Subject: Arm for our welding cells

We build arc welding cells for makers of trailers and farm machinery. Their frames are long, and one robot on a riser has to weld them from a single standing place. We need a six-axis arc welding robot arm, 800 a year.

The wrist centre must reach 2008 mm from the base axis, as our fixtures are laid out for that. The arm carries 4 kg at the tool, torch included, with its centre of mass up to 65 mm off the last axis. It should turn at least 150° each way on its base. The three main axes should reach 170°/s and the three wrist axes 360°/s. We expect it to return to a point within ±0.1 mm.

We weld with 1.2 mm wire at 200 A and 50 % duty. The wire comes on 20 kg spools to JIS Z 3200, 272 mm across, 103 mm wide, with a 52 mm bore. There is no floor space for a wire stand, so the robot must carry its own spool. Torch cables that swing free are our worst cause of stoppages: they catch on clamps and wear through.

The riser has four M20 threads on a 326 mm square. A crane lifts the robot onto it. With a full spool it may weigh 350 kg at most.

Our cabinet drives 200 V three-phase servo motors, 5.5 kW in all. A fitter must not be able to swap the power and signal plugs. The arm must hold its position when power fails, and must stop when the torch hits something. The shops are at 5 to 40 °C, with spatter and grinding dust.

# The design

**Reach, and what it costs in torque**

The 2008 mm come from three lengths. The shoulder stands 185 mm ahead of the base axis and the lower arm is 760 mm long. The forearm runs 1040 mm forward from a roll axis 220 mm above the elbow, so the elbow-to-wrist distance is √(1040² + 220²) = 1063 mm. 185 + 760 + 1063 = 2008.

The hard case for the shoulder (J2) is the arm held out level. I estimate the lower arm at 30 kg, the elbow with drives and wire feeder at 35 kg, the forearm at 14 kg and the wrist at 5 kg. With 4 kg at the torch, the moments are 112 + 261 + 179 + 88 + 82, about 720 N m. The elbow (J3) needs about 200 N m at its worst angle.

This decides where the spool goes. On the elbow, close to the feeder, its 21 kg would add 157 N m to J2, more than half of the 290 N m that its rated torque leaves spare. I put the spool on the turret, where J2 doesn't lift it, and lead the wire to the feeder through a conduit. The feeder stays on the elbow, so the torch cable is only about 1.2 m long.

**A way for the torch cable**

A cable hung outside the forearm is easy to change, but it is exactly what the customer complains of. I lead it through the arm. It is about 30 mm across, enters from behind the elbow, 13 mm above the roll axis, runs through the forearm tube, comes out beside the wrist beam and goes down a 40 mm bore in the last axis.

That rules out the classic wrist with its motors behind the elbow and concentric shafts through the forearm, since the shafts would fill the bore. The J5 motor therefore sits in the root of the beam and the J6 motor on the wrist. Their leads share the 62 mm guide pipe with the torch cable, and a divider keeps the two apart.

A forked wrist would hold the torch from both sides, but its second prong would close the open side from which the cable can be seen and reached. I carry the wrist from one side only, and the crossed roller bearing in the J5 reducer takes the tilting moment.

The lower arm likewise stands to the right of turret and elbow, so the forearm can fold past it. The offset load twists the arm, so I make it a closed box, about 180 by 57 mm at mid-length with walls of 8 to 10 mm. A shallow channel outside the box takes the cables.

**Axis by axis**

All six motors are bought servos with brake and absolute encoder, 4,700 W together.

- J1: 1,500 W through a 25:82 gear pair and a hollow 36.75:1 cycloidal reducer gives 690 N m, 2,050 at the peak. With about 150 kg m² of inertia, the arm reaches 195°/s (3.4 rad/s) in 150 × 3.4 / 2,050 = 0.25 s.
- J2: 2,000 W and 125:1 give 1,010 N m against 720. The reducer is rated at 1,570.
- J3: 750 W and 126:1 give 380 N m against 200. The reducer is rated at 410.
- J4: the bent wrist asks about 19 N m, and I allow 28. The motor sits beside the roll axis to leave the centre free, and drives a hollow pulley by belt, 75:1 in all. At the 50 N m peak the belt pulls 50 / 0.0573 = 870 N. The two spans then differ from their mean by 435 N, so 450 N of tension in each leaves the slack one only 15 N. A setting 4 % low would use that up, so the tension must be raised or J4's peak limit lowered before release.
- J5: 4 kg at 300 mm and the wrist's 5 kg at 130 mm ask 18 N m. A 150 W motor, a 1:1 belt and an 80:1 strain-wave reducer give 26, and the reducer is rated at 29.
- J6: 4 kg at 65 mm asks 2.6 N m, and the drive gives 7. Play here would show at the wire, so the pinion is split and six springs turn its halves apart with 3.7 N m.

The motors have speed in hand. J2, J3 and J5 are the closest, at 93 %: for J5, 420°/s is 70 rpm, times 80 is 5,600 rpm of 6,000.

**Castings, plates and small parts**

At 800 a year, sand castings with milled seats suit the large hollow links. Welding them up would take many fixtures, and cutting them from solid would waste most of the metal. The base is grey iron and the turret ductile iron, since the turret carries the shoulder on one cheek and also the lifting eyes. The castings beyond the shoulder are aluminium A356; iron of the same section would weigh about 2.7 times as much.

The forearm tube is 130 mm across with a 6 mm wall. About 150 N m on its 69 cm³ section modulus is only 2 MPa, so stiffness and a castable wall set the size.

Flat covers and the brackets are laser-cut steel. The five servo gears are 42CrMo4, tempered before cutting, with teeth finish-hobbed from a ground bore and then nitrided, so no quench distorts them. The harness blocks are moulded nylon.

The J1 stop is a soft S355 pin, 30 mm across, at 160 mm radius. A rib on the turret meets it 1.4° past the ±170° limit. The peak torque pushes with 2,050 / 0.16 = 12.8 kN. That bends the pin at 160 MPa if the rib bears at its lower edge and 200 MPa if it bears at mid-contact, both below yield. In a run-away the pin bends and is replaced.

**Cables that turn with the joints**

The harness lies in a loop inside the base drum and rises through a 52 mm tube on the J1 axis; 930 mm of free length share the turn. Split blocks grip the bundle and the 70 mm² welding cable on both sides of J1, J2 and J3. Power and signal sockets have different shell sizes.

Across J5 a jacketed cable would not bear the twist, so the J6 leads are loose fine PTFE wires through a plastic liner. If they lie untwisted at mid-travel, 135° within 59 mm is about 2,300° per metre.

The welding circuit is insulated from the arm throughout by laminate plates, sleeved screws, plastic bushes and an insulated stem in the bought shock sensor.

**Building and servicing it**

The turret, with its reducer, goes down onto the base. Then come the shoulder drive, lower arm, elbow, forearm tube and roll drive. Beam and wrist are built on the bench, and their leads are drawn back through the tube as the beam goes on. Three plug pairs behind the elbow open when the endless J4 belt is changed. Torch, spool and conduit come last.

**Check against the brief**

- Reach 2008 mm: met.
- Payload 4 kg, 65 mm off axis: met on rated torque at all six axes, with its centre up to 80 mm beyond the tool flange.
- Base turn ±150°: met, ±170°.
- Speeds: met; 195, 200 and 200°/s, then 420, 420 and 600°/s.
- Repeatability ±0.1 mm: to be tested. The J4 belt stretches beyond the encoder, which can't see it. Above 3.7 N m at the pinion, the J6 springs yield in one direction and let the play back in.
- 200 A at 50 % duty: this heats like 141 A, or 2 A/mm² in the 70 mm² cable and 2.8 A/mm² in the torch cable's 50 mm². The torch cable's ends, the stem and the neck are rated 350 A. The contact tip and its holder have no rating, so the temperature is to be tested.
- Spool: met; the hub is 51.8 mm across for the 52 mm bore.
- Torch cable kept from catching: met inside the forearm tube. From there to the wrist it still arches free, its centre about 110 mm above the roll axis with the wrist slightly bent. Before release, a smooth guard on the beam must keep clamps off this arch, and J5's travel must end before the wrist swings back into the guard. Clearance to clamps and wear are to be tested. The wire conduit behind the turret hangs in a free loop too, which reaches some 720 mm behind the base axis. It can catch as well, so a holder on the turret must keep it clear of clamps.
- Riser: met; four 22 mm holes on 326 mm.
- Mass: met, 309 kg with a full spool.
- Crane: three M16 eye bolts carry the robot, with the arm folded and the spool off. The left one is screwed in level, so its sling pulls it sideways; its strength that way is to be tested. A hanging robot shouldn't depend on that: an M16 swivel lifting point, rated for its sling's pull from any side, must take this bolt's place before release.
- Motor power: met, 4.7 kW. Plugs that can't be swapped: met.
- Holding without power: each motor has a brake, but its holding torque isn't fixed yet; the order must ask for at least the motor's rated torque. Even then J4 or J5 would drop if its belt broke, so the belts' margin against breaking, and how often to change them, have to be worked out before release. Stopping on a collision: a switch in the shock sensor opens the stop circuit; the trip force is to be tested.
- 5 to 40 °C, spatter and dust: to be tested, as is the life of the twisting J6 wires.

One limit remains for the controller: well before J3's limit of −170°, the forearm can meet the turret. No hard stop prevents that, so interference limits must. The model doesn't have these limits yet, nor the conduit's holder, the guard on the beam and the J5 travel that ends before it, and it still has J4's belt at 450 N with the 50 N m peak, and the level eye bolt in place of the swivel lifting point.

design.py (build123d, millimetres) builds the pieces and their assembly, and ends with product, the parts list, where each made piece names the folder of its shop programs. Its other words: bodies: what moves as one, the first standing still; joins: how the copies of a body hold; joints: a tree, each at 0 in the pose drawn; couples: gears, screws, belts and cables; cables: drawn only; order: each copy with the way it comes from, and how far; show: about six seconds of the product at work; stands: false if it is held, hung or bolted down; mounted: what a wall, door or bench holds; yearly: how many are made in a year; spec: the ratings, loads, sizes and flows of such a product; drives: what moves each axis; tools: tool points with their payload; harnesses: wires and cables with their ends, holds and runs, cut to length. Part 1 of 6:

FILE: design.py
"""Six-axis arc welding robot, reach 2008, payload 4 kg, with the torch cable through forearm and wrist."""

import math
from functools import cache
from typing import NamedTuple

from build123d import *


X, Y, Z = Vector(1, 0, 0), Vector(0, 1, 0), Vector(0, 0, 1)
ORIGIN = Vector(0, 0, 0)

# ---- Axes. In each link's frame x is forward, y is to the robot's left and z is up.
J2_OUT, J2_UP = 185, 525
ARM_LENGTH, ELBOW_OFFSET, FOREARM_LENGTH, WRIST_LENGTH = 760, 220, 1040, 220
POSE = {"J1": -95, "J2": -33, "J3": -10, "J4": 0, "J5": 22, "J6": 0}
TRANSPORT = {"J2": 70, "J3": -70}
TRAVEL = {"J1": (-170, 170), "J2": (-155, 100), "J3": (-170, 190), "J4": (-155, 155), "J5": (-45, 225), "J6": (-205, 205)}

FLOOR = Location()
TURRET = Rot(0, 0, POSE["J1"])
ARM = TURRET * Pos(J2_OUT, 0, J2_UP) * Rot(0, -POSE["J2"], 0)
ELBOW = ARM * Pos(0, 0, ARM_LENGTH) * Rot(0, -POSE["J3"], 0) * Pos(0, 0, ELBOW_OFFSET)
FOREARM = ELBOW * Rot(POSE["J4"], 0, 0)
WRIST = FOREARM * Pos(FOREARM_LENGTH, 0, 0) * Rot(0, -POSE["J5"], 0)
TOOL = WRIST * Rot(0, 0, POSE["J6"])

# ---- ISO 261 coarse pitch, ISO 273 clearance hole, ISO 4762 head and key
PITCH = {3: 0.5, 4: 0.7, 5: 0.8, 6: 1, 8: 1.25, 10: 1.5, 12: 1.75, 16: 2, 20: 2.5}
CLEARANCE = {3: 3.4, 4: 4.5, 5: 5.5, 6: 6.6, 8: 9, 10: 11, 12: 13.5, 16: 17.5, 20: 22}
HEAD = {3: 5.5, 4: 7, 5: 8.5, 6: 10, 8: 13, 10: 16, 12: 18, 16: 24, 20: 30}
KEY = {3: 2.5, 4: 3, 5: 4, 6: 5, 8: 6, 10: 8, 12: 10, 16: 14, 20: 17}
WASHER = {5: (5.3, 10, 1), 6: (6.4, 12, 1.6), 8: (8.4, 16, 1.6), 10: (10.5, 20, 2), 12: (13, 24, 2.5)}  # ISO 7089
EARTH_WASHER, LUG_WASHER = (5.1, 9.2, 1.2), (8.4, 18, 2)  # DIN 127 B and DIN 6796
DRAFT, STOCK, LEAD_IN, SEAT_PLAY = 1.5, 3, 0.6, 0.04

# ---- Base
DRUM_R, DRUM_TOP, DRUM_WALL = 204, 178, 12
FOOT_HALF, FOOT_CORNER, FOOT_TOP, FOOT_HOLES = 188, 30, 26, 163
TRAY_FLOOR, DECK_UNDER = 146, 128.5
BOX_BACK, BOX_HALF, BOX_TOP, BOX_STEP, BOX_STEP_R = -305, 112, 192, 154, 234
TYPE_PLATE, TYPE_PLATE_X, TYPE_PLATE_Z = (76, 44, 1), -255, 100

# ---- Turret
RIM_R, RIM_UNDER, RIM_TOP = 218, 181, 204
SKIRT_R, SKIRT_TOP = 203, 286
CHEEK_R, CHEEK_LEFT, CHEEK_RIGHT = 130, 15, -86
WELL_FLOOR, WELL_RIM, WELL_SIDE, WELL_RIGHT = 270, 398, 164, -70
JUNCTION_FACE = -232
JUNCTION_OUTLINE = [(-62, 197, 22), (164, 197, 16), (164, 280, 20), (112, 330, 20), (-62, 330, 22)]
POST_FACE = 170

# ---- Lower arm: height above J2, rear, front, right side, left side, edge radius right and left
ARM_ROWS = [(0, -114, 112, -150, -100, 8, 14), (70, -113, 111, -158, -101, 8, 16), (160, -112, 100, -180, -103, 8, 18), (260, -110, 86, -193, -104, 8, 20),
            (420, -103, 78, -193, -104, 8, 20), (520, -88, 78, -193, -104, 8, 20), (570, -80, 80, -193, -99, 8, 20), (620, -76, 82, -180, -82, 8, 18),
            (680, -76, 82, -158, -74, 8, 14), (760, -80, 80, -146, -73, 8, 10)]
ARM_PARTING, ARM_COVER_FACE = -130, -190
# The arm is a closed box from hub to hub: its hollow, the outside of the wall that parts it from the cable channel, and the core holes in that wall
ARM_HOLLOW = [(70, -103, 101, -139, -111, 4, 8), (170, -102, 89, -153, -113, 4, 10), (260, -100, 76, -153, -113, 4, 11), (420, -93, 68, -153, -113, 4, 11),
              (520, -78, 68, -153, -113, 4, 11), (570, -70, 70, -153, -109, 4, 11), (610, -66, 71, -151, -96, 4, 10), (660, -66, 72, -143, -86, 4, 8), (712, -67, 71, -136, -84, 4, 6)]
ARM_WALL = [(-145, -110), (-145, 55, 100), (-161, 160, 100), (-161, 600, 100), (-144, 710, 100), (-140, 760, 100), (-140, 840)]
ARM_CORE_HOLES, ARM_CORE_HOLE_D = [(-20, z) for z in (296, 410, 524)], 40
SHOULDER_HUB_R, SHOULDER_HUB_FACE, TOP_HUB_R, TOP_HUB_FACE = 122, -93, 86, -68

# ---- Elbow, about the roll axis
CASE_R, CASE_REAR, CASE_FRONT, CASE_WALL = 100, 100, 194, 14
LOBE_R, LOBE_ANGLE = 57, -36
CORNER_BOX_FRONT = 220
BARREL_R, BARREL_RIGHT = 90, -62
PLATFORM = -124
J4_BELT_CENTRES = 129.4
LOBE_Y, LOBE_Z = J4_BELT_CENTRES * math.cos(math.radians(LOBE_ANGLE)), J4_BELT_CENTRES * math.sin(math.radians(LOBE_ANGLE))

# ---- Forearm tube and beam
TUBE_R, TUBE_WALL, TUBE_ROOT, TUBE_END = 65, 6, 203, 620
TUBE_CLOCK, LUG_CIRCLE, LUG_SPREAD, LUG_THICK = 45, 144, 7, 14
EAR_CIRCLE, EAR_SPREAD = 172, 10  # the right-hand screws stand clear of the tube's root, for a straight driver
# Beam: place along the forearm, bottom, top, right side, left side, edge radius right and left
BEAM_ROWS = [(626, -63, 63, -64, 62, 52, 58), (642, -65, 65, -92, 61, 30, 58), (662, -66, 66, -124, 61, 8, 58), (690, -66, 66, -124, 58, 5, 56),
             (720, -66, 66, -124, 36, 5, 48), (750, -64, 64, -124, -4, 5, 34), (780, -59, 59, -124, -42, 5, 22), (815, -51, 51, -124, -66, 5, 15),
             (860, -44, 44, -124, -77, 5, 12), (940, -44, 44, -124, -78, 5, 12), (1040, -44, 44, -124, -77, 5, 10)]
BEAM_FACE, BEAM_INSIDE, BEAM_HUB_R, BEAM_PILOT = -120, -75, 46, 112

# ---- Wrist
SWING_R, SWING_BACK, SWING_FACE = 45, -73, -42
GEAR_CASE_TOP, GEAR_CASE_UNDER, GEAR_CASE_HALF = -135, -170, 47
J6_CENTRES, J6_LOBE_R = 70, 41




class Servo(NamedTuple):
    frame: float
    pilot: float
    pilot_high: float
    circle: float
    m: int
    flange: float
    stator: float
    brake: float
    encoder: float
    encoder_d: float
    shaft: float
    shoulder: float
    shaft_end: float
    gearhead: float = 0


class Cycloid(NamedTuple):
    flange: float
    body: float
    output: float
    length: float
    nose: float
    flange_from: float
    flange_to: float
    input_bore: float
    input_from: float
    through: float


class Belt(NamedTuple):
    pitch: float
    teeth: int
    small: int
    large: int
    centres: float
    width: float
    land: float
    back: float
    groove: float
    deep: float
    tip: float


class Shell(NamedTuple):
    y: float
    z: float
    flange: float
    holes: float
    m: int
    rear: float
    insert: float
    thread: float
    pitch: float
    nut: float
    clamp: float


SERVOS = {
    "J1": Servo(130, 110, 6, 145, 8, 12, 112, 44, 40, 96, 22, 10, 50),
    "J2": Servo(130, 110, 6, 145, 8, 12, 132, 44, 44, 100, 22, 10, 50),
    "J3": Servo(130, 110, 6, 145, 8, 12, 90, 40, 38, 96, 22, 10, 50),
    "J4": Servo(60, 50, 4, 70, 5, 0, 78, 34, 22, 56, 14, 14.5, 42, 52),
    "J5": Servo(60, 50, 2.5, 70, 4, 6, 46, 20, 14, 54, 8, 4, 24),
    "J6": Servo(40, 30, 3, 46, 3, 0, 46, 24, 14, 38, 10, 9.6, 28, 28),
}
SOCKET_WAYS = {"J1": X, "J2": -X, "J3": -X}
MOTOR_CORD, CASE_CORD, PULLEY_FLANGE, BELT_TAKE_UP, BACKLASH, KEY_PLAY = 2, 3, 1.5, 3, 0.05, 0.3
SHAFT_KEY = {22: (6, 2.5), 14: (5, 2), 10: (3, 1.2), 8: (2, 0.8)}  # DIN 6885: width, height above the shaft
SHAFT_SCREW = {22: (8, 28, 3), 14: (5, 18, 2), 10: (4, 26, 1.5), 8: (3, 12, 1)}  # DIN 332 thread, end washer's diameter and thickness
CYCLOIDS = {
    "J1": Cycloid(250, 200, 176, 68, 8, 22, 46, 97, 30, 66),
    "J2": Cycloid(238, 202, 180, 96, 11, 22, 46, 38, 5, 30),
    "J3": Cycloid(159, 130, 112, 62, 10, 20, 38, 38, 5, 30),
}
# HTD 8M-520 and 3M-753; the grooves of both J4 pulleys are cut to the tooth's own width, without play
BELTS = {"J4": Belt(8, 65, 18, 45, J4_BELT_CENTRES, 20, 0.69, 1.5, 5.15, 3.6, 0.8), "J5": Belt(3, 251, 36, 36, 322.5, 9, 0.38, 0.9, 1.9, 1.3, 0.3)}
DECK_RING, HUB_RING, FACE_GROOVE = 80, 40, 2.3  # O-rings under the carriers, squeezed 23 %
CARRIER_DOWEL, DOWEL_NECK, DOWEL_LAND, DOWEL_WAIST = (8, 20), 6, 1, 5.6  # a diamond pin clocks each link on its reducer
DOWEL_PRESS, DOWEL_PLAY = 0.02, 0.02  # its p6 shank in the link and its g6 head in the carrier, both holes H7

# ---- Zeroing: a pin passes both links of J1 (at -90) and of J2 to J4 (at 0), and a key lies across J5 and J6 (at 0)
ZERO_PINS = {"J1": (211, 6), "J2": (137, 8), "J3": (100, 8), "J4": (74, 4)}  # distance from the axis, diameter
ZERO_KEY, ZERO_LUG_UNDER = 5, 160

# ---- J1 drive
J1_SEAT, J1_BOLT_FACE, J1_GEAR_FROM, J1_GEAR_TO, J1_GEAR_ROOM, J1_SEAL_TOP, J1_MOTOR_FACE = 150, 128, 234, 252, 256, 265, 282
J1_MODULE, J1_PINION_TEETH, J1_GEAR_TEETH, J1_GEAR_BORE, J1_CYCLOID_RATIO = 2, 25, 82, 72, 36.75
J1_CENTRES = J1_MODULE * (J1_PINION_TEETH + J1_GEAR_TEETH) / 2
CABLE_TUBE_D, CABLE_TUBE_BORE, CABLE_TUBE_TOP, TUBE_GLAND = 60, 52, 272, 3.4
# The stop: a rib across the turret's skirt meets a ductile pin 1.4 degrees past either limit. The pin bears the drive's peak at 160 MPa;
# in a run-away with the arm out (850 J) it bends at about 60 kN, brakes the turret within 5 degrees, and is then renewed
J1_STOP_R, J1_STOP_D, J1_STOP_FOOT, J1_STOP_SEAT, J1_STOP_TOP, J1_STOP_FLOOR, J1_DOG_WIDE = 160, 30, 84, 148, 198, 10, 18
DRAIN_ANGLE, DRAIN_HEIGHT, DRAIN_D, DRAIN_M, DRAIN_SUMP = 105, 139.5, 12, 16, 72

# ---- J2 and J3 drives
J2_MOTOR_FACE, J2_OUTPUT, J2_WEB, J2_RECESS, J2_RATIO = 20, -102, 20, 9, 125
J3_MOTOR_FACE, J3_OUTPUT, J3_WEB, J3_RATIO = 0, -76, 16, 126
INPUT_GEAR_END = {"J2": 106, "J3": 66}

# ---- J4 drive
ROLL_BEARING = (80, 165, 22, 124, 6.2)  # bore, outside, width, rollers' circle, half a roller's diagonal
ROLL_SEAT, ROLL_SEAL, ROLL_HUB_D, ROLL_BORE = 178, 182, 110, 72
ROLL_SLEEVE_D = 115
ROLL_PULLEY_REAR, ROLL_PULLEY_FACE, J4_GEARHEAD_RATIO = 110, (110, 134), 30
LOBE_CAP_FACE, REAR_COVER_T, DRIVE_PLATE_T = 186, 3, 5
PIPE_FLANGE = CASE_REAR - REAR_COVER_T
ECCENTRIC_D, ECCENTRIC_HEAD, ECCENTRIC_FLATS = 11, (18, 4), 16  # a spanner on it sets the belt to 450 N a span before the plate's screws are tightened
PLATE_SCREW_R = 50
GUIDE_PIPE_D, GUIDE_PIPE_BORE, GUIDE_PIPE_END, DIVIDER_AT, DIVIDER_T = 70, 62, 215, 120, 10
LEAD_WAY, LEAD_WAY_D = (-5, -15.5), 24  # the wrist's leads and their plugs pass the divider here
WIRE_LINE = 13  # the welding wire leaves the feeder this far above the roll axis

# ---- J5 drive
J5_MOTOR_X, J5_MOTOR_FACE, J5_PLATE_T = FOREARM_LENGTH - BELTS["J5"].centres, -98, 4
J5_OUTPUT, J5_SEAT, J5_BODY_END, J5_PULLEY, J5_SHAFT_END, J5_WAVE_RATIO = -69, -86, -99, -103.5, -115, 80
J5_FLANGE_D, J5_BODY_D, J5_OUTPUT_D, J5_INPUT_D, LINER_D = 80, 58, 50, 22, 16
J5_FLAT, J5_FLAT_AT, J5_SET_SCREW = 0.5, -109, (3, 4)  # two short flats on the input shaft drive the pulley and keep it on
BEAM_PARTITION, BEAM_COVER_HIGH, BEAM_CLIP_FACE, BEAM_CLIP_X = (-16.5, -11), 16, -116, 876
RIM_X, RIM_SLANT, RIM_EDGE = 730, 35, 2  # the torch cable's window is cut back to a blunt rim, rounded toward the cable
SWING_WEB, SWING_CHANNEL, HOOD_TOP = -61, -54, -108

# ---- J6 drive
SPINDLE_BEARING = (50, 80, 13, 64.3, 3.5)
J6_PINION_TEETH, J6_GEAR_TEETH, J6_FACE, J6_GEARHEAD_RATIO = 68, 72, 9, 50
J6_HUB_D, J6_TAKE_UP = 22, 1.9 * BACKLASH  # springs turn the pinion's loose half so far on the pitch circle, till both flanks bear
J6_HUB_JOURNAL, J6_RING_PLAY = J6_HUB_D - 0.03, 0.2  # the loose half turns freely on the hub and under the end washer
GEAR_SPRING = {"wire": 0.8, "outer": 5, "active_coils": 8, "free_length": 16, "fitted_length": 12}
GEAR_SPRINGS, GEAR_SPRING_R = 6, 22
TOP_SEAL = (45, 55, 4)
GEAR_ROOM_TOP, J6_TEETH_TOP, SPINDLE_SEAT, LID_UNDER = -141, -144.6, -155, -182
SPINDLE_BORE, SPINDLE_D, FLANGE_PILOT, FLANGE_CIRCLE = 40, 65, 62, 56
SPINDLE_JOURNAL = SPINDLE_BEARING[0] + 0.01  # k5
LID_NIP = 0.02  # the lid's ring is faced to the measured bearing, and has clamped it by so much when the joint faces meet
LID_RING_TOP = SPINDLE_SEAT - SPINDLE_BEARING[2] + LID_NIP
MOTOR_COVER_R, MOTOR_COVER_TOP = 37, -14

# ---- Torch
SENSOR_END, HOLDER_END, NECK_BEND = -298, -324, -350
NECK_D, NECK_R, NECK_ANGLE, NECK_LAST, NECK_THREAD = 18, 70, 45, 50, 16
# Only the stem, the neck's conductor, the tip holder and the tip are live
STEM_D, STEM_END, STEM_SLEEVE_D, STEM_FLANGE, NECK_START = 26, -284, 34, (42, 3), -266
STEM_STUD, STEM_SHOULDER, STEM_COLLAR_D = (16, 1.5, -204, -216), -229, 22  # the torch cable's nut screws onto the stud: diameter, pitch, end and root
STEM_LIP, COUPLING_END, COUPLING_BOOT_END = 1.5, -182, -152
NECK_BORE, CONDUCTOR_D, JACKET_BORE, JACKET_SHORT, NECK_COLLAR_D = 10, 15, 16.4, 4, 22
NOZZLE_D, NOZZLE_LENGTH, INSULATOR_LENGTH, TIP_SEAT, TIP_LENGTH, TORCH_CABLE_D = 25, 84, 22, 60, 28, 30

# ---- Feeder and spool
BRACKET_T, INSULATOR_T, BUSH_D, BUSH_FLANGE, FEEDER_FRONT, FEEDER_REAR = 6, 6, 9, 3, -16, -190
FEEDER_SEAT = PLATFORM + BRACKET_T + INSULATOR_T
FEEDER_TOP, FEEDER_MOTOR, FEEDER_MOTOR_D, FEEDER_MOTOR_FACE, FEEDER_MOTOR_END, FEED_ROLL_D = 48, (64, 2), 72, -62, 35, 30
FEED_ROLLS = [(x, WIRE_LINE + side * (FEED_ROLL_D / 2 + 0.1)) for x in (-157, -119) for side in (-1, 1)]
BLOCK_LENGTH, BLOCK_WIDE, BLOCK_HIGH, PIN_D, PIN_LENGTH, PIN_BOOT, PIN_BOOT_D, PIN_RING = 50, 36, 60, 16, 16, 30, 24, -12.6
BLOCK_REAR = FEEDER_FRONT + INSULATOR_T
BLOCK_FRONT, BUSHED = BLOCK_REAR + BLOCK_LENGTH, BUSH_FLANGE + WASHER[6][2]
BLOCK_LUG_X = BLOCK_REAR + 14  # a DIN 46235 lug for 70 mm2 has a palm 24 wide
SHELF_TOP, SHELF_T = WIRE_LINE - BLOCK_HIGH / 2 - 4, 7
PIN_COLLAR_D, PIN_COLLAR = 18, 9  # the O-ring passes the set screw's hole untouched
SPOOL_X, SPOOL_Z, SPOOL_D, SPOOL_FROM, SPOOL_WIDE = 2, 592, 272, 245, 103
POST_WIDE, POST_DEEP, POST_WALL, POST_FROM, POST_TO = 60, 40, 3, 305, 632
GUIDE_T, GUIDE_BEND_R, GUIDE_BACK, GUIDE_END, GUIDE_TOP, GUIDE_HOLE = 5, 6, -200, 374, 670, (297, 650)
CONDUIT_BUSH_D, CONDUIT_BUSH_T = 22, 4  # keeps the live wire's coupling off the bracket
AXLE_D, AXLE_PILOT, AXLE_SHOULDER, AXLE_END, SPOOL_PIN = 25, 20, 236, 340, 44.5
HUB_NUT_HIGH = 20
HUB_KNOBS = [Vector(x, 0, HUB_NUT_HIGH) for x in (-31, 31)]
GUARD_R, GUARD_DEEP, GUARD_WALL, COLLAR_T = 156, 112, 1.3, 10
PLATE_T, COVER_T, PANEL_PLAY = 4, 2, 0.4

# ---- Harness clips: the bundle that each grips
TRUNK_D, LOOM_D, BRANCH_D, FOREARM_D, LEAD_D, WELD_CABLE_D = 27, 21, 18, 11, 4.5, 13
# Split blocks with a screw at each end squeeze the main bundles and the welding cable beside them
BLOCK_EYES, CLIP_WIDE, CLIP_WALL, CLIP_WEB, CLIP_EDGE = {d: (d, WELD_CABLE_D) for d in (TRUNK_D, LOOM_D)}, 16, 2.5, 3, 5
GLAND_THREAD, GLAND_GRIP = (25, 1.5, 8), 11.5
TRUNK_ASIDE, LOOM_ASIDE = 25, 23  # from the cables' way to the clip's first screw
ARM_CLIP_FACE, ARM_CLIP_HEIGHTS = -162, {"low arm": 262, "high arm": 575}
ARM_COVER_FROM, ARM_COVER_TO = ARM_CLIP_HEIGHTS["low arm"] + 9, ARM_CLIP_HEIGHTS["high arm"] - 25  # it ends between the clips, where the loom lies still
BOARD_LENGTH, BOARD_WIDTH, BOARD_T, BOARD_HEIGHT, STANDOFF, STANDOFF_D = 150, 56, 1.6, 54, 8, 4.2
BOARD_HOLES, CELL_HOLDER = [(x, y) for x in (-70, 0, 70) for y in (-23, 23)], (8, -5)
DATA_PINS = [f"{axis}_SD{side}" for axis in POSE for side in "PN"]
CONTROLLER_PINS = DATA_PINS + 2 * ["+5V"] + 2 * ["0V"] + 2 * ["SCREEN"] + 2 * ["CELL_SENSE"]
ENCODER_PINS = DATA_PINS + 6 * ["+5V"] + 6 * ["VBAT"] + 6 * ["0V"] + 6 * ["SCREEN"]
# MIL-DTL-5015 shell 36 (2 1/4-16 UN) and shell 24 (1 1/2-18 UNEF): neither plug fits the other's socket
SHELLS = {"Power": Shell(-54, 122, 63.5, 49.2, 4, 52, 46, 57.15, 1.59, 62.5, 28), "Signal": Shell(20, 106, 44.5, 34.9, 3, 35, 30, 38.1, 1.41, 43.7, 22)}
SOCKET_T, SOCKET_HIGH, INSERT_DEEP, PLUG_LENGTH = 3.2, 22, 18, 58
WELD_SOCKET, GAS_BULKHEAD = (65, 140), (72, 98)
WELD_KEY, LUG_PALM, LUG_BARREL, LUG_OFFSET, LUG_LENGTH = (4, 13.5), 24, 16.5, 19, 32  # the key: width, reach from the axis
STRAIGHT_LUG, STRAIGHT_LUG_RISE = 43, 8.5  # from the screw to the barrel's end, and from the palm's face to its axis
# Panel fittings: thread, across flats, length outside and inside, bore, and its depth if blind
WELD_FITTING, HOSE_FITTING, CONDUIT_FITTING = (22, 30, 40, 30, 8, 14), (14, 17, 14, 18, 4), (16, 22, 30, 20, 4)


def facing(origin, out):
    """The plane at origin whose normal is out."""
    return Plane(origin, x_dir=Y if abs(out.X) > 0.5 else X, z_dir=out)


SIDE = Plane.XZ  # side views: heights above it run to the robot's right
J2_AXIS = facing((J2_OUT, 0, J2_UP), Y)
J3_AXIS = facing((0, 0, -ELBOW_OFFSET), Y)
J4_AXIS = facing(ORIGIN, X)
J5_AXIS = facing((FOREARM_LENGTH, 0, 0), Y)
SHOULDER_HUB, TOP_HUB = facing(ORIGIN, Y), facing((0, 0, ARM_LENGTH), Y)
J6_AXIS = facing(ORIGIN, -Z)
LOBE_AXIS = facing((0, LOBE_Y, LOBE_Z), X)
ECCENTRIC_SEAT = Plane((CASE_REAR - DRIVE_PLATE_T, 0, 0) + LOBE_AXIS.origin * (1 + PLATE_SCREW_R / J4_BELT_CENTRES), LOBE_AXIS.origin, -X)
SPOOL_AXIS = facing((SPOOL_X, 0, SPOOL_Z), Y)
J1_MOTOR_AXIS = facing((-J1_CENTRES, 0, 0), Z)
J1_STOP_AXIS = facing((0, J1_STOP_R, 0), Z)
BOX_SIDE = Pos(0, -BOX_HALF, -STOCK) * Rot(89, 0, 0) * Pos(0, STOCK)
J6_MOTOR_AXIS = facing((-J6_CENTRES, 0, 0), Z)
TUBE_PLACE = J4_AXIS.location * Rot(0, 0, TUBE_CLOCK)
POST_OUTSIDE = POST_FACE + POST_DEEP
GUARD_FLOOR = POST_OUTSIDE + GUIDE_T + COLLAR_T

# Motors stand with the shaft along z and the sockets toward -y; reducers with the output face on z = 0.
MOTOR_SEATS = {
    "J1": Plane((-J1_CENTRES, 0, J1_MOTOR_FACE), X, -Z),
    "J2": Plane((J2_OUT, J2_MOTOR_FACE, J2_UP), X, -Y),
    "J3": Plane((0, J3_MOTOR_FACE, -ELBOW_OFFSET), -Z, -Y),
    "J4": Plane((CASE_REAR - DRIVE_PLATE_T, LOBE_Y, LOBE_Z), -Z, X),
    "J5": Plane((J5_MOTOR_X, J5_MOTOR_FACE, 0), Z, -Y),
    "J6": Plane((-J6_CENTRES, 0, GEAR_CASE_TOP), -Y, -Z),
}
REDUCER_SEATS = {"J1": Plane.XY.offset(J1_SEAT), "J2": J2_AXIS.offset(J2_OUTPUT), "J3": J3_AXIS.offset(J3_OUTPUT)}
CARRIER_SEATS = {"J1": Plane.XY.offset(J1_SEAT), "J2": SHOULDER_HUB.offset(J2_OUTPUT), "J3": TOP_HUB.offset(J3_OUTPUT)}
BOARD_SEAT = facing((BOX_BACK + STANDOFF, 0, BOARD_HEIGHT), X)
NECK_TURN = math.radians(NECK_ANGLE)
NECK_WAY = Vector(math.sin(NECK_TURN), 0, -math.cos(NECK_TURN))
NECK_END = Plane(Vector(NECK_R * (1 - math.cos(NECK_TURN)), 0, NECK_BEND - NECK_R * math.sin(NECK_TURN)) + NECK_WAY * NECK_LAST, Y, NECK_WAY)


# ---- Screw patterns


def spot(frame, *point):
    return (frame * Pos(Vector(*point))).position


def heading(frame, *way):
    return spot(frame, *way) - frame.position


def ring(axis, height, circle, count, start=0):
    turns = [math.radians(start + 360 * k / count) for k in range(count)]
    return [axis.from_local_coords((circle / 2 * math.cos(t), circle / 2 * math.sin(t), height)) for t in turns]


def on_x(x, places):
    return [Vector(x, y, z) for y, z in places]


def on_y(y, places):
    return [Vector(x, y, z) for x, z in places]


def on_z(z, places):
    return [Vector(x, y, z) for x, y in places]


def polar(radius, angles, x=0, y=0):
    return [(x + radius * math.cos(math.radians(a)), y + radius * math.sin(math.radians(a))) for a in angles]


class Bolts(NamedTuple):
    """Socket cap screws, 12.9, set with thread locker: the points lie on the tapped face, and out points to the heads."""

    link: str
    m: int
    length: int
    grip: float
    out: Vector
    points: list

    def heads(self):
        return [p + self.out * self.grip for p in self.points]

    def within(self, place):
        back = (place.location if isinstance(place, Plane) else place).inverse()
        return self._replace(out=heading(back, self.out), points=[spot(back, p) for p in self.points])


def motor_bolts(link, axis, length):
    s, seat = SERVOS[axis], MOTOR_SEATS[axis]
    return Bolts(link, s.m, length, s.flange, -seat.z_dir, ring(seat, 0, s.circle, 4, 45))


def gearhead_bolts(link, axis, length, grip):
    return motor_bolts(link, axis, length)._replace(grip=grip, out=MOTOR_SEATS[axis].z_dir)


def shaft_bolt(link, axis, length):
    s, seat = SERVOS[axis], MOTOR_SEATS[axis]
    m, _, washer = SHAFT_SCREW[s.shaft]
    return Bolts(link, m, length, INPUT_GEAR_END.get(axis, s.shaft_end + washer) - s.shaft_end + 0.5, seat.z_dir, ring(seat, s.shaft_end - 0.5, 0, 1))


def clip_eyes(bundle):
    """Place and diameter of each eye, from the clip's first screw."""
    if bundle not in BLOCK_EYES:
        return [((bundle / 2 + 8, bundle / 2 + 2.4), bundle)]
    eyes = BLOCK_EYES[bundle]
    return [((CLIP_EDGE + sum(eyes[:k]) + k * CLIP_WEB + d / 2, bundle / 2 + CLIP_WALL), d) for k, d in enumerate(eyes)]


def clip_pitch(bundle):
    (x, _), d = clip_eyes(bundle)[-1]
    return x + d / 2 + CLIP_EDGE


def clip_bolts(link, bundle, length, out, first, side):
    return Bolts(link, 5, length, bundle + 2 * CLIP_WALL + WASHER[5][2], out, [Vector(first), Vector(first) + side * clip_pitch(bundle)])


CLIP_T, LUG_T = 1.6, 4
LUG_GRIP = LUG_T + LUG_WASHER[2] + WASHER[8][2]
LOOM_EXIT_X = 96
ELBOW_CLIP = clip_bolts("elbow", LOOM_D, 30, -X, (PIPE_FLANGE, -93, 0), Y)
J2_PORTS = ring(J2_AXIS, J2_RECESS - 1, 176, 2, 90)
BOLTS = {
    "J1 carrier": Bolts("base", 12, 40, J1_SEAT - J1_BOLT_FACE, -Z, ring(Plane.XY, J1_SEAT, 142, 12)),
    "cable tube": Bolts("base", 5, 12, 5, -Z, ring(Plane.XY, J1_BOLT_FACE, 76, 4, 45)),
    "bottom cover": Bolts("base", 5, 12, COVER_T, -Z, ring(Plane.XY, 9, 358, 6, 30)),
    "connector plate": Bolts("base", 5, 12, PLATE_T, -X, on_x(BOX_BACK, [(y, z) for y in (-94, 94) for z in (14, 95, 170)])),
    **{f"{name} socket": Bolts("base", s.m, 8, SOCKET_T, -X, on_x(BOX_BACK - PLATE_T, polar(s.holes / math.sqrt(2), range(45, 360, 90), s.y, s.z))) for name, s in SHELLS.items()},
    "board": Bolts("base", 3, 6, BOARD_T, X, [BOARD_SEAT.from_local_coords(h) for h in BOARD_HOLES]),
    "socket lug": Bolts("base", 8, 16, LUG_GRIP, X, on_x(BOX_BACK - PLATE_T + WELD_FITTING[3], [WELD_SOCKET])),
    "base clip": clip_bolts("base", TRUNK_D, 40, -Z, (-45, -148, 58), Y),
    "earth": Bolts("base", 5, 10, 1 + EARTH_WASHER[2], -Z, on_z(100, [(-125, -60), (-135, -28)])),
    "frame earth": Bolts("base", 8, 12, WASHER[8][2], heading(BOX_SIDE, Z), [spot(BOX_SIDE, -199, 89)]),
    "J1 stop": Bolts("base", 8, 25, J1_STOP_FLOOR, -Z, on_z(J1_STOP_FOOT, [(0, J1_STOP_R)])),
    "J1 case": Bolts("turret", 10, 40, 24, -Z, ring(REDUCER_SEATS["J1"], 46, 228, 10, 18)),
    "centre gear": Bolts("centre gear", 5, 16, 8, Z, ring(Plane.XY, J1_GEAR_FROM, 84, 6)),
    "J1 motor": motor_bolts("turret", "J1", 25),
    "J1 shaft": shaft_bolt("J1 rotor", "J1", 20),
    "J2 case": Bolts("turret", 10, 40, 24, -Y, ring(REDUCER_SEATS["J2"], 46, 220, 16)),
    "J2 motor": motor_bolts("turret", "J2", 25),
    "J2 shaft": shaft_bolt("J2 rotor", "J2", 70),
    "J1 outlet": Bolts("turret", 6, 8, 0, Z, on_z(WELL_FLOOR - 1.5, [(-12, -54)])),  # the outlets are opened for greasing, and shut with thread sealant
    "J2 outlet": Bolts("turret", 6, 8, 0, Y, J2_PORTS[:1]),
    "J3 outlet": Bolts("elbow", 6, 8, 0, -X, on_x(2.5 - BARREL_R, [(J3_OUTPUT + CYCLOIDS["J3"].length, -ELBOW_OFFSET)])),
    "junction cover": Bolts("turret", 5, 12, PLATE_T, -Y, on_y(JUNCTION_FACE, [(-52.5, 232), (-52.5, 298), (40, 320.5), (154.5, 268), (132, 206.5), (30, 206.5)])),
    "well clip": clip_bolts("turret", TRUNK_D, 40, Z, (-TRUNK_ASIDE, 76, 298), X),
    "loom clip": clip_bolts("turret", LOOM_D, 35, Y, (LOOM_EXIT_X - LOOM_ASIDE, JUNCTION_FACE, 352), X),
    "post": Bolts("turret", 8, 20, POST_WALL, Y, on_y(POST_FACE, [(SPOOL_X + x, z) for x in (-15, 15) for z in (318, 368)])),
    "axle": Bolts("turret", 8, 16, POST_WALL + GUIDE_T, -Y, ring(SPOOL_AXIS, POST_OUTSIDE + GUIDE_T, 48, 2, 90)),
    "guard": Bolts("turret", 5, 10, GUARD_WALL, Y, ring(SPOOL_AXIS, GUARD_FLOOR, 52, 2)),
    "spool brake": Bolts("turret", 8, 20, 3.5, Y, ring(SPOOL_AXIS, AXLE_END, 0, 1)),
    "J2 carrier": Bolts("lower arm", 12, 40, J2_WEB + WASHER[12][2], -Y, ring(SHOULDER_HUB, J2_OUTPUT, 142, 12)),
    "J3 carrier": Bolts("lower arm", 10, 30, J3_WEB + WASHER[10][2], -Y, ring(TOP_HUB, J3_OUTPUT, 84, 10)),
    "arm cover": Bolts("lower arm", 5, 12, COVER_T, -Y, on_y(ARM_COVER_FACE, [(76.5, 280), (70.5, 410), (71, 540), (-102, 280), (-96, 410), (-77.5, 540)])),
    **{f"{name} clip": clip_bolts("lower arm", LOOM_D, 35, -Y, (LOOM_ASIDE, ARM_CLIP_FACE, z), -X) for name, z in ARM_CLIP_HEIGHTS.items()},
    "arm earth": Bolts("lower arm", 5, 10, 1 + EARTH_WASHER[2], -Y, on_y(ARM_CLIP_FACE, [(42, 350)])),
    "J3 case": Bolts("elbow", 6, 30, 18, -Y, ring(REDUCER_SEATS["J3"], 38, 145, 16, 11.25)),
    "J3 motor": motor_bolts("elbow", "J3", 25),
    "J3 shaft": shaft_bolt("J3 rotor", "J3", 30),
    "roll bearing": Bolts("elbow", 5, 25, 16.6, -X, ring(J4_AXIS, ROLL_SEAT, 148, 10)),
    "seal ring": Bolts("elbow", 4, 10, PLATE_T, X, ring(J4_AXIS, CASE_FRONT, 178, 8, 22.5)),
    "lobe cap": Bolts("elbow", 4, 10, PLATE_T, X, ring(LOBE_AXIS, LOBE_CAP_FACE, 48, 3, 10)),
    "rear cover": Bolts("elbow", 5, 12, REAR_COVER_T, -X, on_x(CASE_REAR, [*polar(93, (20, 80, 225, 270)), (-92, 88)])),
    "elbow clip": ELBOW_CLIP._replace(length=40, grip=ELBOW_CLIP.grip + REAR_COVER_T, points=[ELBOW_CLIP.points[0] + X * REAR_COVER_T]),
    "cover clip": ELBOW_CLIP._replace(points=ELBOW_CLIP.points[1:]),
    "forearm clip": Bolts("elbow", 5, 8, CLIP_T, -X, on_x(PIPE_FLANGE, [(60, 26)])),
    "drive plate": Bolts("elbow", 5, 16, DRIVE_PLATE_T, -X, on_x(CASE_REAR, polar(PLATE_SCREW_R, (80, 0, -90), LOBE_Y, LOBE_Z))),
    "eccentric": Bolts("elbow", 5, 20, DRIVE_PLATE_T + ECCENTRIC_HEAD[1], -X, [ECCENTRIC_SEAT.from_local_coords((0, BELT_TAKE_UP / 2, -DRIVE_PLATE_T))]),
    "J4 gearhead": gearhead_bolts("elbow", "J4", 12, DRIVE_PLATE_T),
    "J4 shaft": shaft_bolt("J4 output", "J4", 12),
    "guide pipe": Bolts("elbow", 3, 8, 5, -X, ring(J4_AXIS, CASE_REAR - REAR_COVER_T, 84, 3, 90)),
    "bracket": Bolts("elbow", 6, 16, BRACKET_T, Z, on_z(PLATFORM, [(x, -14) for x in (8, 24, 40)])),
    "feeder": Bolts("elbow", 6, 25, BRACKET_T + INSULATOR_T + BUSHED, -Z, on_z(FEEDER_SEAT, [(x, y) for x in (-150, -85) for y in (-18, 42)])),
    "feeder motor": Bolts("elbow", 5, 80, 71, X, ring(facing((0, *FEEDER_MOTOR), X), FEEDER_MOTOR_FACE, 62, 2, 45)),
    "gas valve": Bolts("elbow", 4, 10, 4, -Z, on_z(PLATFORM, [(-196, 16), (-196, 60)])),
    "branch clip": Bolts("elbow", 5, 8, CLIP_T, Z, on_z(PLATFORM + BRACKET_T, [(46, 12)])),
    "current block": Bolts("elbow", 6, 70, INSULATOR_T + BLOCK_LENGTH + BUSHED, X, on_x(FEEDER_FRONT, [(0, WIRE_LINE + s * 21) for s in (-1, 1)])),
    "block cover": Bolts("elbow", 4, 10, 3, Z, on_z(SHELF_TOP, [(-24, -35), (BLOCK_FRONT + 21, -33)])),
    "block lug": Bolts("elbow", 8, 16, LUG_GRIP, -Y, on_y(-BLOCK_WIDE / 2, [(BLOCK_LUG_X, WIRE_LINE)])),
    "roll pulley": Bolts("forearm", 5, 80, ROLL_SEAT - ROLL_PULLEY_REAR, -X, ring(J4_AXIS, ROLL_SEAT, 97, 10)),
    "beam ear": Bolts("forearm", 6, 25, LUG_THICK, -X, on_x(TUBE_END, polar(EAR_CIRCLE / 2, (180 - EAR_SPREAD, 180, 180 + EAR_SPREAD)))),
    "beam lugs": Bolts("forearm", 6, 25, LUG_THICK - 2, X, on_x(TUBE_END, polar(LUG_CIRCLE / 2, [a * TUBE_CLOCK + b * LUG_SPREAD for a in (-1, 1) for b in (-1, 1)]))),
    "J5 motor": motor_bolts("forearm", "J5", 10),
    "J5 shaft": shaft_bolt("J5 rotor", "J5", 8),
    "J5 plate": Bolts("forearm", 4, 10, J5_PLATE_T, -Y, on_y(J5_MOTOR_FACE, [(J5_MOTOR_X + x, z) for x in (-20, 20) for z in (-42, 42)])),
    "J5 case": Bolts("forearm", 3, 12, 6, Y, ring(J5_AXIS, J5_SEAT, 74, 12, 15)),
    "beam clip": Bolts("forearm", 5, 10, CLIP_T, -Y, on_y(BEAM_CLIP_FACE, [(BEAM_CLIP_X, -27)])),
    "beam cover": Bolts("forearm", 4, 12, 5, -Y, on_y(BEAM_FACE, [(x, s * z) for x, z in ((690, 59.5), (790, 50.5), (920, 37.5), (1058, 35.5)) for s in (-1, 1)])),
    "J5 output": Bolts("wrist", 4, 16, SWING_WEB - J5_OUTPUT, Y, ring(SHOULDER_HUB, J5_OUTPUT, 38, 6)),
    "swing cover": Bolts("wrist", 3, 8, COVER_T, Y, on_y(SWING_FACE, [(0, 37.5), (-30, -38), (30, -38), (-30, -98), (30, -98)])),
    "swing clip": Bolts("wrist", 5, 8, CLIP_T, Y, on_y(SWING_CHANNEL, [(7, -80)])),
    "J6 gearhead": gearhead_bolts("wrist", "J6", 12, GEAR_CASE_TOP - GEAR_ROOM_TOP),
    "J6 shaft": shaft_bolt("J6 output", "J6", 10),
    "lid": Bolts("wrist", 4, 16, 7, -Z, on_z(GEAR_CASE_UNDER, [(x, s * y) for x, y in ((35, 33), (-31, 37), (-98, 30)) for s in (-1, 1)])),
    "motor cover": Bolts("wrist", 4, 50, GEAR_CASE_TOP - GEAR_CASE_UNDER + 7, -Z, on_z(GEAR_CASE_TOP, [(-42, -33), (-42, 33)])),
    "hood": Bolts("wrist", 3, 8, 3, Z, on_z(GEAR_CASE_TOP, [(39, 18), (-16, 40)])),
    "sensor": Bolts("flange", 4, 16, 9, -Z, ring(J6_AXIS, WRIST_LENGTH, FLANGE_CIRCLE, 4, 22.5)),
}
BLOCK_CLIPS = ("base", "well", "loom", "low arm", "high arm", "elbow")
WASHERED = [*(f"{name} clip" for name in BLOCK_CLIPS), "cover clip", "feeder", "current block", "frame earth", "socket lug", "block lug", "J2 carrier", "J3 carrier"]
FOOT_PLACES = [(x * FOOT_HOLES, y * FOOT_HOLES) for x in (-1, 1) for y in (-1, 1)]
J2_PAD, J2_REAR_PAD = facing((160, -162, 236), X), facing((-30, -140, 343), Z)
# The robot is hoisted on three slings, folded to TRANSPORT and without its spool
EYE_SEATS, EYE_THREAD = [Plane((-96, -130, SKIRT_TOP - 0.5), Y, Z), Plane((-66, WELL_SIDE + 2, 330), Z, Y), Plane((40, -60, 570), X, Z)], 27
TURRET_NIPPLES = [facing((45, -48, WELL_FLOOR), Z), facing(J2_PORTS[1], Y)]
ARM_NIPPLES = [facing((0, J2_OUTPUT - J2_WEB, 0), -Y), facing((0, J3_OUTPUT - J3_WEB, ARM_LENGTH), -Y)]
SOCKET_SEATS = {name: facing((BOX_BACK - PLATE_T, s.y, s.z), -X) for name, s in SHELLS.items()}
WELD_SEAT, GAS_SEAT = (facing((BOX_BACK - PLATE_T, *place), -X) for place in (WELD_SOCKET, GAS_BULKHEAD))
LUG_SEAT = Plane(BOLTS["socket lug"].points[0], Z, X)
BLOCK_LUG_SEAT = Plane(BOLTS["block lug"].points[0], Z, -Y)
CONDUIT_SEAT, CONDUIT_NUT_SEAT = facing((GUIDE_BACK - GUIDE_T - CONDUIT_BUSH_T, *GUIDE_HOLE), -X), facing((GUIDE_BACK + CONDUIT_BUSH_T, *GUIDE_HOLE), -X)
FEEDER_SOCKET = facing((-44, FEEDER_MOTOR[0] - 24, -42), X)
WIRE_INLET = facing((FEEDER_REAR, 0, WIRE_LINE), -X)
VALVE_PORTS = [facing((-182, 14, PLATFORM - 22), -Y), facing((-162, 38, PLATFORM - 22), X)]
VALVE_SOCKET = facing((-166, 38, PLATFORM - 48), X)
PIN_SEAT = facing((BLOCK_FRONT, 0, WIRE_LINE), X)
GAS_PORT = facing(PIN_SEAT.origin + (-17, -BLOCK_WIDE / 2, 0), -Y)
HOSE_OUTLET = facing((0, -18, 10), -Y)
SENSOR_SOCKET = facing((0, PIN_BOOT_D / 2 + 4, 23), Y)
SWITCH_OUTLET, SWITCH_SOCKET = facing((0, PIN_BOOT_D / 2 + 1.5, PIN_BOOT), Z), facing((0, -16, -WRIST_LENGTH), Z)
PIN_SCREW = facing(PIN_SEAT.origin + (-5.5, -BLOCK_WIDE / 2, 0), -Y)
NECK_SCREW = facing((0, NECK_COLLAR_D / 2 + 9, SENSOR_END - 10), Y)
DIVIDER_SCREW = facing((GUIDE_PIPE_D / 2 - 0.4, 0, DIVIDER_AT + DIVIDER_T / 2), X)
BEAM_GLAND = facing((TUBE_END - 4, -33, 0), -X)
BEAM_DOWEL = ring(J4_AXIS, TUBE_END, LUG_CIRCLE, 1, TUBE_CLOCK)[0]
FLANGE_DOWEL = ring(J6_AXIS, WRIST_LENGTH, FLANGE_CIRCLE, 1)[0]
CARRIER_DOWELS = {axis: ring(CARRIER_SEATS[axis], 0, circle, 1, angle)[0] for axis, circle, angle in (("J1", 142, 15), ("J2", 142, 15), ("J3", 88, 18))}
DOWEL_SEATS = [Plane(CARRIER_DOWELS[axis], CARRIER_DOWELS[axis] - plane.origin, plane.z_dir).offset(-CARRIER_DOWEL[1] / 2) for axis, plane in CARRIER_SEATS.items()]
SWING_DOWEL = ring(SHOULDER_HUB, J5_OUTPUT, 38, 1, 30)[0]
J4_ZERO = Z * ZERO_PINS["J4"][0]
TYPE_PLATE_SEAT = BOX_SIDE * Pos(TYPE_PLATE_X, TYPE_PLATE_Z)


def radial(axis, radius, angle, height):
    """The plane that faces away from the axis at this place."""
    point, centre = ring(axis, height, 2 * radius, 1, angle)[0], axis.offset(height).origin
    return Plane(point, axis.z_dir, point - centre)


# Flush plugs, set with thread sealant: J1's grease drain, the drum's drain, the ports for the belts' tension gauge, and the grease inlet and outlet of the J6 gears
J1_DRAIN, DRUM_PORT = radial(Plane.XY, DRUM_R - 3, DRAIN_ANGLE, DRAIN_HEIGHT), radial(Plane.XY, DRUM_R - 1, 234, 46)
J4_PORT, J5_PORT = radial(LOBE_AXIS, LOBE_R, 35, 143), facing((950, -78, 0), Y)
J6_PORTS = [facing((x, GEAR_CASE_HALF - 0.7, -149), Y) for x in (27, -30)]
SENSOR_SCREW = radial(Plane.XY, 34, 45, -234)
J5_FLATS = [radial(Plane.XY, J5_INPUT_D / 2 - J5_FLAT, angle, J5_FLAT_AT) for angle in (0, 90)]
CORNER_PLUG = facing((CORNER_BOX_FRONT - 1, -76, 75), X)


# ---- Sketching and feature helpers


def outline(corners):
    """A face through corners (x, y), rounded corners (x, y, radius) and circles that it wraps."""
    spots, count = [Vector(*c[:2]) for c in corners], len(corners)
    hand = 1 if sum(spots[k - 1].cross(spots[k]).Z for k in range(count)) >= 0 else -1
    radii = [hand * c[3] if len(c) > 3 else 0 for c in corners]
    sides, runs, edges = [], [], []
    for k in range(count):
        span, step = spots[(k + 1) % count] - spots[k], radii[(k + 1) % count] - radii[k]
        way = span.normalized().rotate(Axis.Z, -math.degrees(math.asin(step / span.length)))
        sides.append((spots[k] - Z.cross(way) * radii[k], spots[k] + span - Z.cross(way) * (radii[k] + step), way))
    for k, corner in enumerate(corners):
        back, on = -sides[k - 1][2], sides[k][2]
        half, inward = math.radians(back.get_angle(on)) / 2, back + on
        if radii[k]:
            runs.append([sides[k - 1][1], spots[k] - inward.normalized() * corner[3], sides[k][0]])
        elif len(corner) > 2 and corner[2]:
            reach, rise = corner[2] / math.tan(half), corner[2] / math.sin(half) - corner[2]
            runs.append([spots[k] + back * reach, spots[k] + inward.normalized() * rise, spots[k] + on * reach])
        else:
            runs.append([spots[k]])
    for run, after in zip(runs, runs[1:] + runs[:1]):
        if len(run) == 3:
            edges.append(Edge.make_three_point_arc(*run))
        if (after[0] - run[-1]).length > 1e-6:
            edges.append(Edge.make_line(run[-1], after[0]))
    face = Face(Wire(edges))
    return face if face.normal_at().Z > 0 else outline(corners[::-1])


def oblong(x0, x1, y0, y1, radius=0):
    return [(x0, y0, radius), (x1, y0, radius), (x1, y1, radius), (x0, y1, radius)]


def mirrored(corners):
    """Corners above the x axis, followed by their mirror images."""
    return [*corners, *((c[0], -c[1], *c[2:]) for c in corners[::-1] if c[1])]


def stepped(bore, start, *steps):
    """Corners of a turned piece: its bore, its lower end, and each diameter with the height where it ends."""
    heights = [start, *(end for _, end in steps)]
    return [(bore / 2, start), *((d / 2, z) for (d, _), pair in zip(steps, zip(heights, heights[1:])) for z in pair), (bore / 2, heights[-1])]


def bevelled(corners, size=LEAD_IN):
    """Chamfers each outer corner of a turned profile that runs anticlockwise."""
    spots, result = [Vector(*c[:2]) for c in corners], []
    for before, here, after in zip(spots[-1:] + spots, spots, spots[1:] + spots):
        outer = here.X > 0 and (here - before).cross(after - here).Z > 0
        result += [here + (other - here).normalized() * size for other in (before, after)] if outer else [here]
    return [(p.X, p.Y) for p in result]


def around(x, y, radius):
    return (x, y, 0, radius)


def wrapped(small, large):
    """The face within a band round two circles on the x axis."""
    turn = math.degrees(math.acos((small[3] - large[3]) / (large[0] - small[0])))
    a, b = polar(small[3], (turn, 180, -turn), small[0]), polar(large[3], (-turn, 0, turn), large[0])
    return Face(Wire([Edge.make_three_point_arc(*a), Edge.make_line(a[2], b[0]), Edge.make_three_point_arc(*b), Edge.make_line(b[2], a[0])]))


def revolved(profile, plane=Plane.XY, mode=Mode.ADD, arc=360):
    """Revolves corners (radius, height) about the plane's normal."""
    section = Plane(plane.origin, x_dir=plane.x_dir, z_dir=-plane.y_dir) * outline(profile)
    return revolve(section, Axis(plane.origin, plane.z_dir), arc, mode=mode)

def extruded(shape, plane, start, end, mode=Mode.ADD):
    """Extrudes corners or a sketch between two heights above the plane."""
    face = outline(shape) if isinstance(shape, list) else shape
    return extrude(plane.offset(start) * face, end - start, dir=plane.z_dir, mode=mode)


def drafted(shape, plane, up, down=0, taper=DRAFT, edge=0, mode=Mode.ADD):
    """Extrudes to both sides of a parting plane with draft, and rounds the far edges."""
    face, halves = outline(shape) if isinstance(shape, list) else shape.face(), []
    for height, flip in ((up, False), (down, True)):
        if height:
            half = Solid.extrude_taper(face, (0, 0, height), taper)
            half = half.fillet(edge, half.faces().sort_by(Axis.Z)[-1].edges()) if edge else half
            halves.append(plane * (half.mirror(Plane.XY) if flip else half))
    return add(halves[0].fuse(*halves[1:]) if halves[1:] else halves[0], mode=mode)


def evened(rows, count):
    """Rows at even steps on curves through the given rows that never overshoot them."""
    steps = [math.hypot(b[0] - a[0], max(abs(v - u) for u, v in zip(a[1:5], b[1:5]))) for a, b in zip(rows, rows[1:])]
    rates = [[(v - u) / h for u, v in zip(a, b)] for a, b, h in zip(rows, rows[1:], steps)]
    slopes = [rates[0], *([2 * p * q / (p + q) if p * q > 0 else 0 for p, q in zip(a, b)] for a, b in zip(rates, rates[1:])), rates[-1]]
    for i in range(count):
        s, k = i * sum(steps) / (count - 1), 0
        while k < len(steps) - 1 and s > steps[k]:
            s, k = s - steps[k], k + 1
        t, h = s / steps[k], steps[k]
        yield [(1 + 2 * t) * (1 - t) ** 2 * a + t * (1 - t) ** 2 * h * p + t * t * (3 - 2 * t) * b + t * t * (t - 1) * h * q
               for a, b, p, q in zip(rows[k], rows[k + 1], slopes[k], slopes[k + 1])]


def lofted(rows, section, count=22, mode=Mode.ADD):
    return add(Solid.make_loft([section(*row).outer_wire() for row in evened(rows, count)]), mode=mode)


def lean(depth):
    return abs(depth) * math.tan(math.radians(DRAFT))


def arm_section(z, rear, front, right, left, right_r, left_r):
    a, b = lean(right - ARM_PARTING), lean(left - ARM_PARTING)
    return Plane.XY.offset(z) * outline([(rear, ARM_PARTING), (rear + a, right, right_r), (front - a, right, right_r),
                                         (front, ARM_PARTING), (front - b, left, left_r), (rear + b, left, left_r)])


def beam_section(x, bottom, top, right, left, right_r, left_r):
    a = lean(top)
    b = a * (1 + 2 * math.exp(-(((x - BEAM_ROWS[1][0]) / 18) ** 2)))  # more draft on the steep shoulder
    return Plane.YZ.offset(x) * outline([(right, 0), (right + b, bottom, right_r), (left - a, bottom, left_r),
                                         (left, 0), (left - a, top, left_r), (right + b, top, right_r)])


# ---- Machined features. out points from the metal toward the tool.


class Cut(NamedTuple):
    kind: str
    note: str
    out: Vector
    points: list
    d: float
    depth: float
    island: float = 0
    lead: float = 0
    corners: tuple = ()
    through: bool = False
    pitch: float = 0
    sink: float = 0


def along(axis, height, side):
    return axis.z_dir * side, [axis.origin + axis.z_dir * height]


def face(note, axis, height, side, d, stock=10, island=0):
    """A round face or a clearance recess at this height on the axis, open toward side."""
    return Cut("round", note, *along(axis, height, side), d, stock, island)


def seat(note, axis, floor, mouth, d, play=SEAT_PLAY):
    """A bore with a shoulder and a lead-in; large ones have twice the play."""
    return Cut("round", note, *along(axis, floor, math.copysign(1, mouth - floor)), d + play * (2 if d > 160 else 1), abs(mouth - floor), lead=LEAD_IN)


def spigot(note, axis, shoulder, end, d, clear):
    return Cut("round", note, *along(axis, shoulder, math.copysign(1, end - shoulder)), clear, abs(end - shoulder), d, LEAD_IN)


def ring_groove(note, axis, bore):
    """For an O-ring in the face on which the axis stands."""
    return face(note, axis, -FACE_GROOVE, 1, bore + 2 * CASE_CORD + 1, FACE_GROOVE + 0.5, bore - 1)


def spot_faces(note, out, points, d, depth=5):
    return Cut("spot", note, out, points, d, depth)


def pocket(note, plane, floor, side, corners, depth=10):
    """A flat or a pocket within corners that are drawn on the plane."""
    return Cut("pocket", note, *along(plane, floor, side), 0, depth, corners=(plane.offset(floor), corners))


def back_face(note, out, point, island, cutter, reach, *arc):
    """A face behind a flange, cut by a side cutter that goes reach deep; arc: its middle and half its angle, if it doesn't go all round."""
    return Cut("back", note, out, [point], island + 2 * cutter, -6, island, corners=arc, sink=reach)


def zero_hole(axis, out, point, depth):
    return reamed(f"hole for the {axis} zeroing pin", out, [Vector(point)], ZERO_PINS[axis][1], depth)


def dowel_hole(axis):
    return reamed(f"dowel of the {axis} carrier", CARRIER_SEATS[axis].z_dir, [CARRIER_DOWELS[axis]], CARRIER_DOWEL[0], CARRIER_DOWEL[1] / 2 + 0.5)


def drilled(note, out, points, d, depth):
    return Cut("drill", note, out, points, d, depth)


def reamed(note, out, points, d, depth):
    return Cut("ream", note, out, points, d, depth)


def threaded(note, out, points, m, depth, through=False, pitch=0):
    return Cut("tap", note, out, points, m, depth, through=through, pitch=pitch or PITCH[m])


def tapped(name, through=0, place=FLOOR):
    b = BOLTS[name].within(place)
    return threaded(f"{name} screws", b.out, b.points, b.m, through or math.ceil(b.length - b.grip + 1.5 * PITCH[b.m]), bool(through))


def cleared(name, start=0, end=None, place=FLOOR):
    """Clearance holes, drilled from start to end as measured from the tapped face."""
    b = BOLTS[name].within(place)
    end = b.grip if end is None else end
    return drilled(f"holes for the {name} screws", b.out * math.copysign(1, start - end), [p + b.out * start for p in b.points], CLEARANCE[b.m], abs(end - start) + 1)


def point_length(d):
    return d / 2 * math.tan(math.radians(20))


def hole_depths(cut):
    """Core drill, its depth, and the depth of tap or reamer."""
    if cut.kind == "tap":
        full = cut.depth + 2 * cut.pitch * cut.through
        return round((cut.d - cut.pitch) * 10 + 0.01) / 10, full + 2 * cut.pitch, full
    return (round(cut.d - 0.2, 1), cut.depth + 1, cut.depth) if cut.kind == "ream" else (cut.d, cut.depth, 0)


def cutters(cut):
    if cut.kind == "pocket":
        return [Solid.extrude(cut.corners[0] * outline(cut.corners[1]), cut.out * cut.depth)]
    r, inner, top, lead = cut.d / 2, cut.island / 2, cut.depth, cut.lead
    if cut.kind == "back" and cut.corners:
        middle, half = cut.corners
        ends = polar((r + inner) / 2, (half, -half))
        far, near, tips = polar(r, (-half, 0, half)), polar(inner, (half, 0, -half)), [polar((r - inner) / 2, [side * (half + 90)], *p)[0] for side, p in zip((1, -1), ends)]
        swept = Wire([Edge.make_three_point_arc(*arc) for arc in (far, (far[2], tips[0], near[0]), near, (near[2], tips[1], far[0]))])
        return [Solid.extrude(Plane(cut.points[0], middle, cut.out) * Face(swept), cut.out * top)]
    if cut.kind in ("drill", "tap", "ream"):
        core, deep, full = hole_depths(cut)
        step = [(core / 2, -full), (r, -full)] if full else []
        mouth = [(r, r - cut.sink / 2), (cut.sink / 2 + 0.5, 0.5)] if cut.sink else [(r, 0.5)]
        profile = [(0, -deep - point_length(core)), (core / 2, -deep), *step, *mouth, (0, 0.5)]
    elif lead and inner:
        profile = [(inner, 0), (r, 0), (r, top + 0.2), (inner - lead - 0.2, top + 0.2), (inner, top - lead)]
    elif lead:
        profile = [(0, 0), (r, 0), (r, top - lead), (r + lead + 0.2, top + 0.2), (0, top + 0.2)]
    else:
        profile = oblong(inner, r, 0, top)
    tool = Solid.revolve(Plane.XZ * outline(profile), 360, Axis.Z)
    return [facing(p, cut.out) * tool for p in cut.points]


def machine(*cuts):
    for cut in cuts:
        add(cutters(cut), mode=Mode.SUBTRACT)


def plain_holes(name, place=FLOOR, d=None, depth=200):
    """Clearance holes right through the grip of these screws; with d, threads at their major diameter."""
    b = BOLTS[name].within(place)
    with Locations(*(facing(p, b.out) for p in b.points)):
        if d:
            Cylinder(d / 2, min(depth, b.length - b.grip + 3), align=(Align.CENTER, Align.CENTER, Align.MAX), mode=Mode.SUBTRACT)
        else:
            Cylinder(CLEARANCE[b.m] / 2, b.grip, align=(Align.CENTER, Align.CENTER, Align.MIN), mode=Mode.SUBTRACT)


def post(plane, places, d, start, end, mode=Mode.ADD):
    """Plain round bosses or holes between two heights above the plane."""
    with Locations(plane.offset(min(start, end))):
        with Locations(*places):
            Cylinder(d / 2, abs(end - start), align=(Align.CENTER, Align.CENTER, Align.MIN), mode=mode)


def keyway(s):
    wide, high = SHAFT_KEY[s.shaft]
    extruded(oblong(0, s.shaft / 2 + high + KEY_PLAY, -wide / 2, wide / 2), Plane.XY, s.shoulder, s.shaft_end, Mode.SUBTRACT)
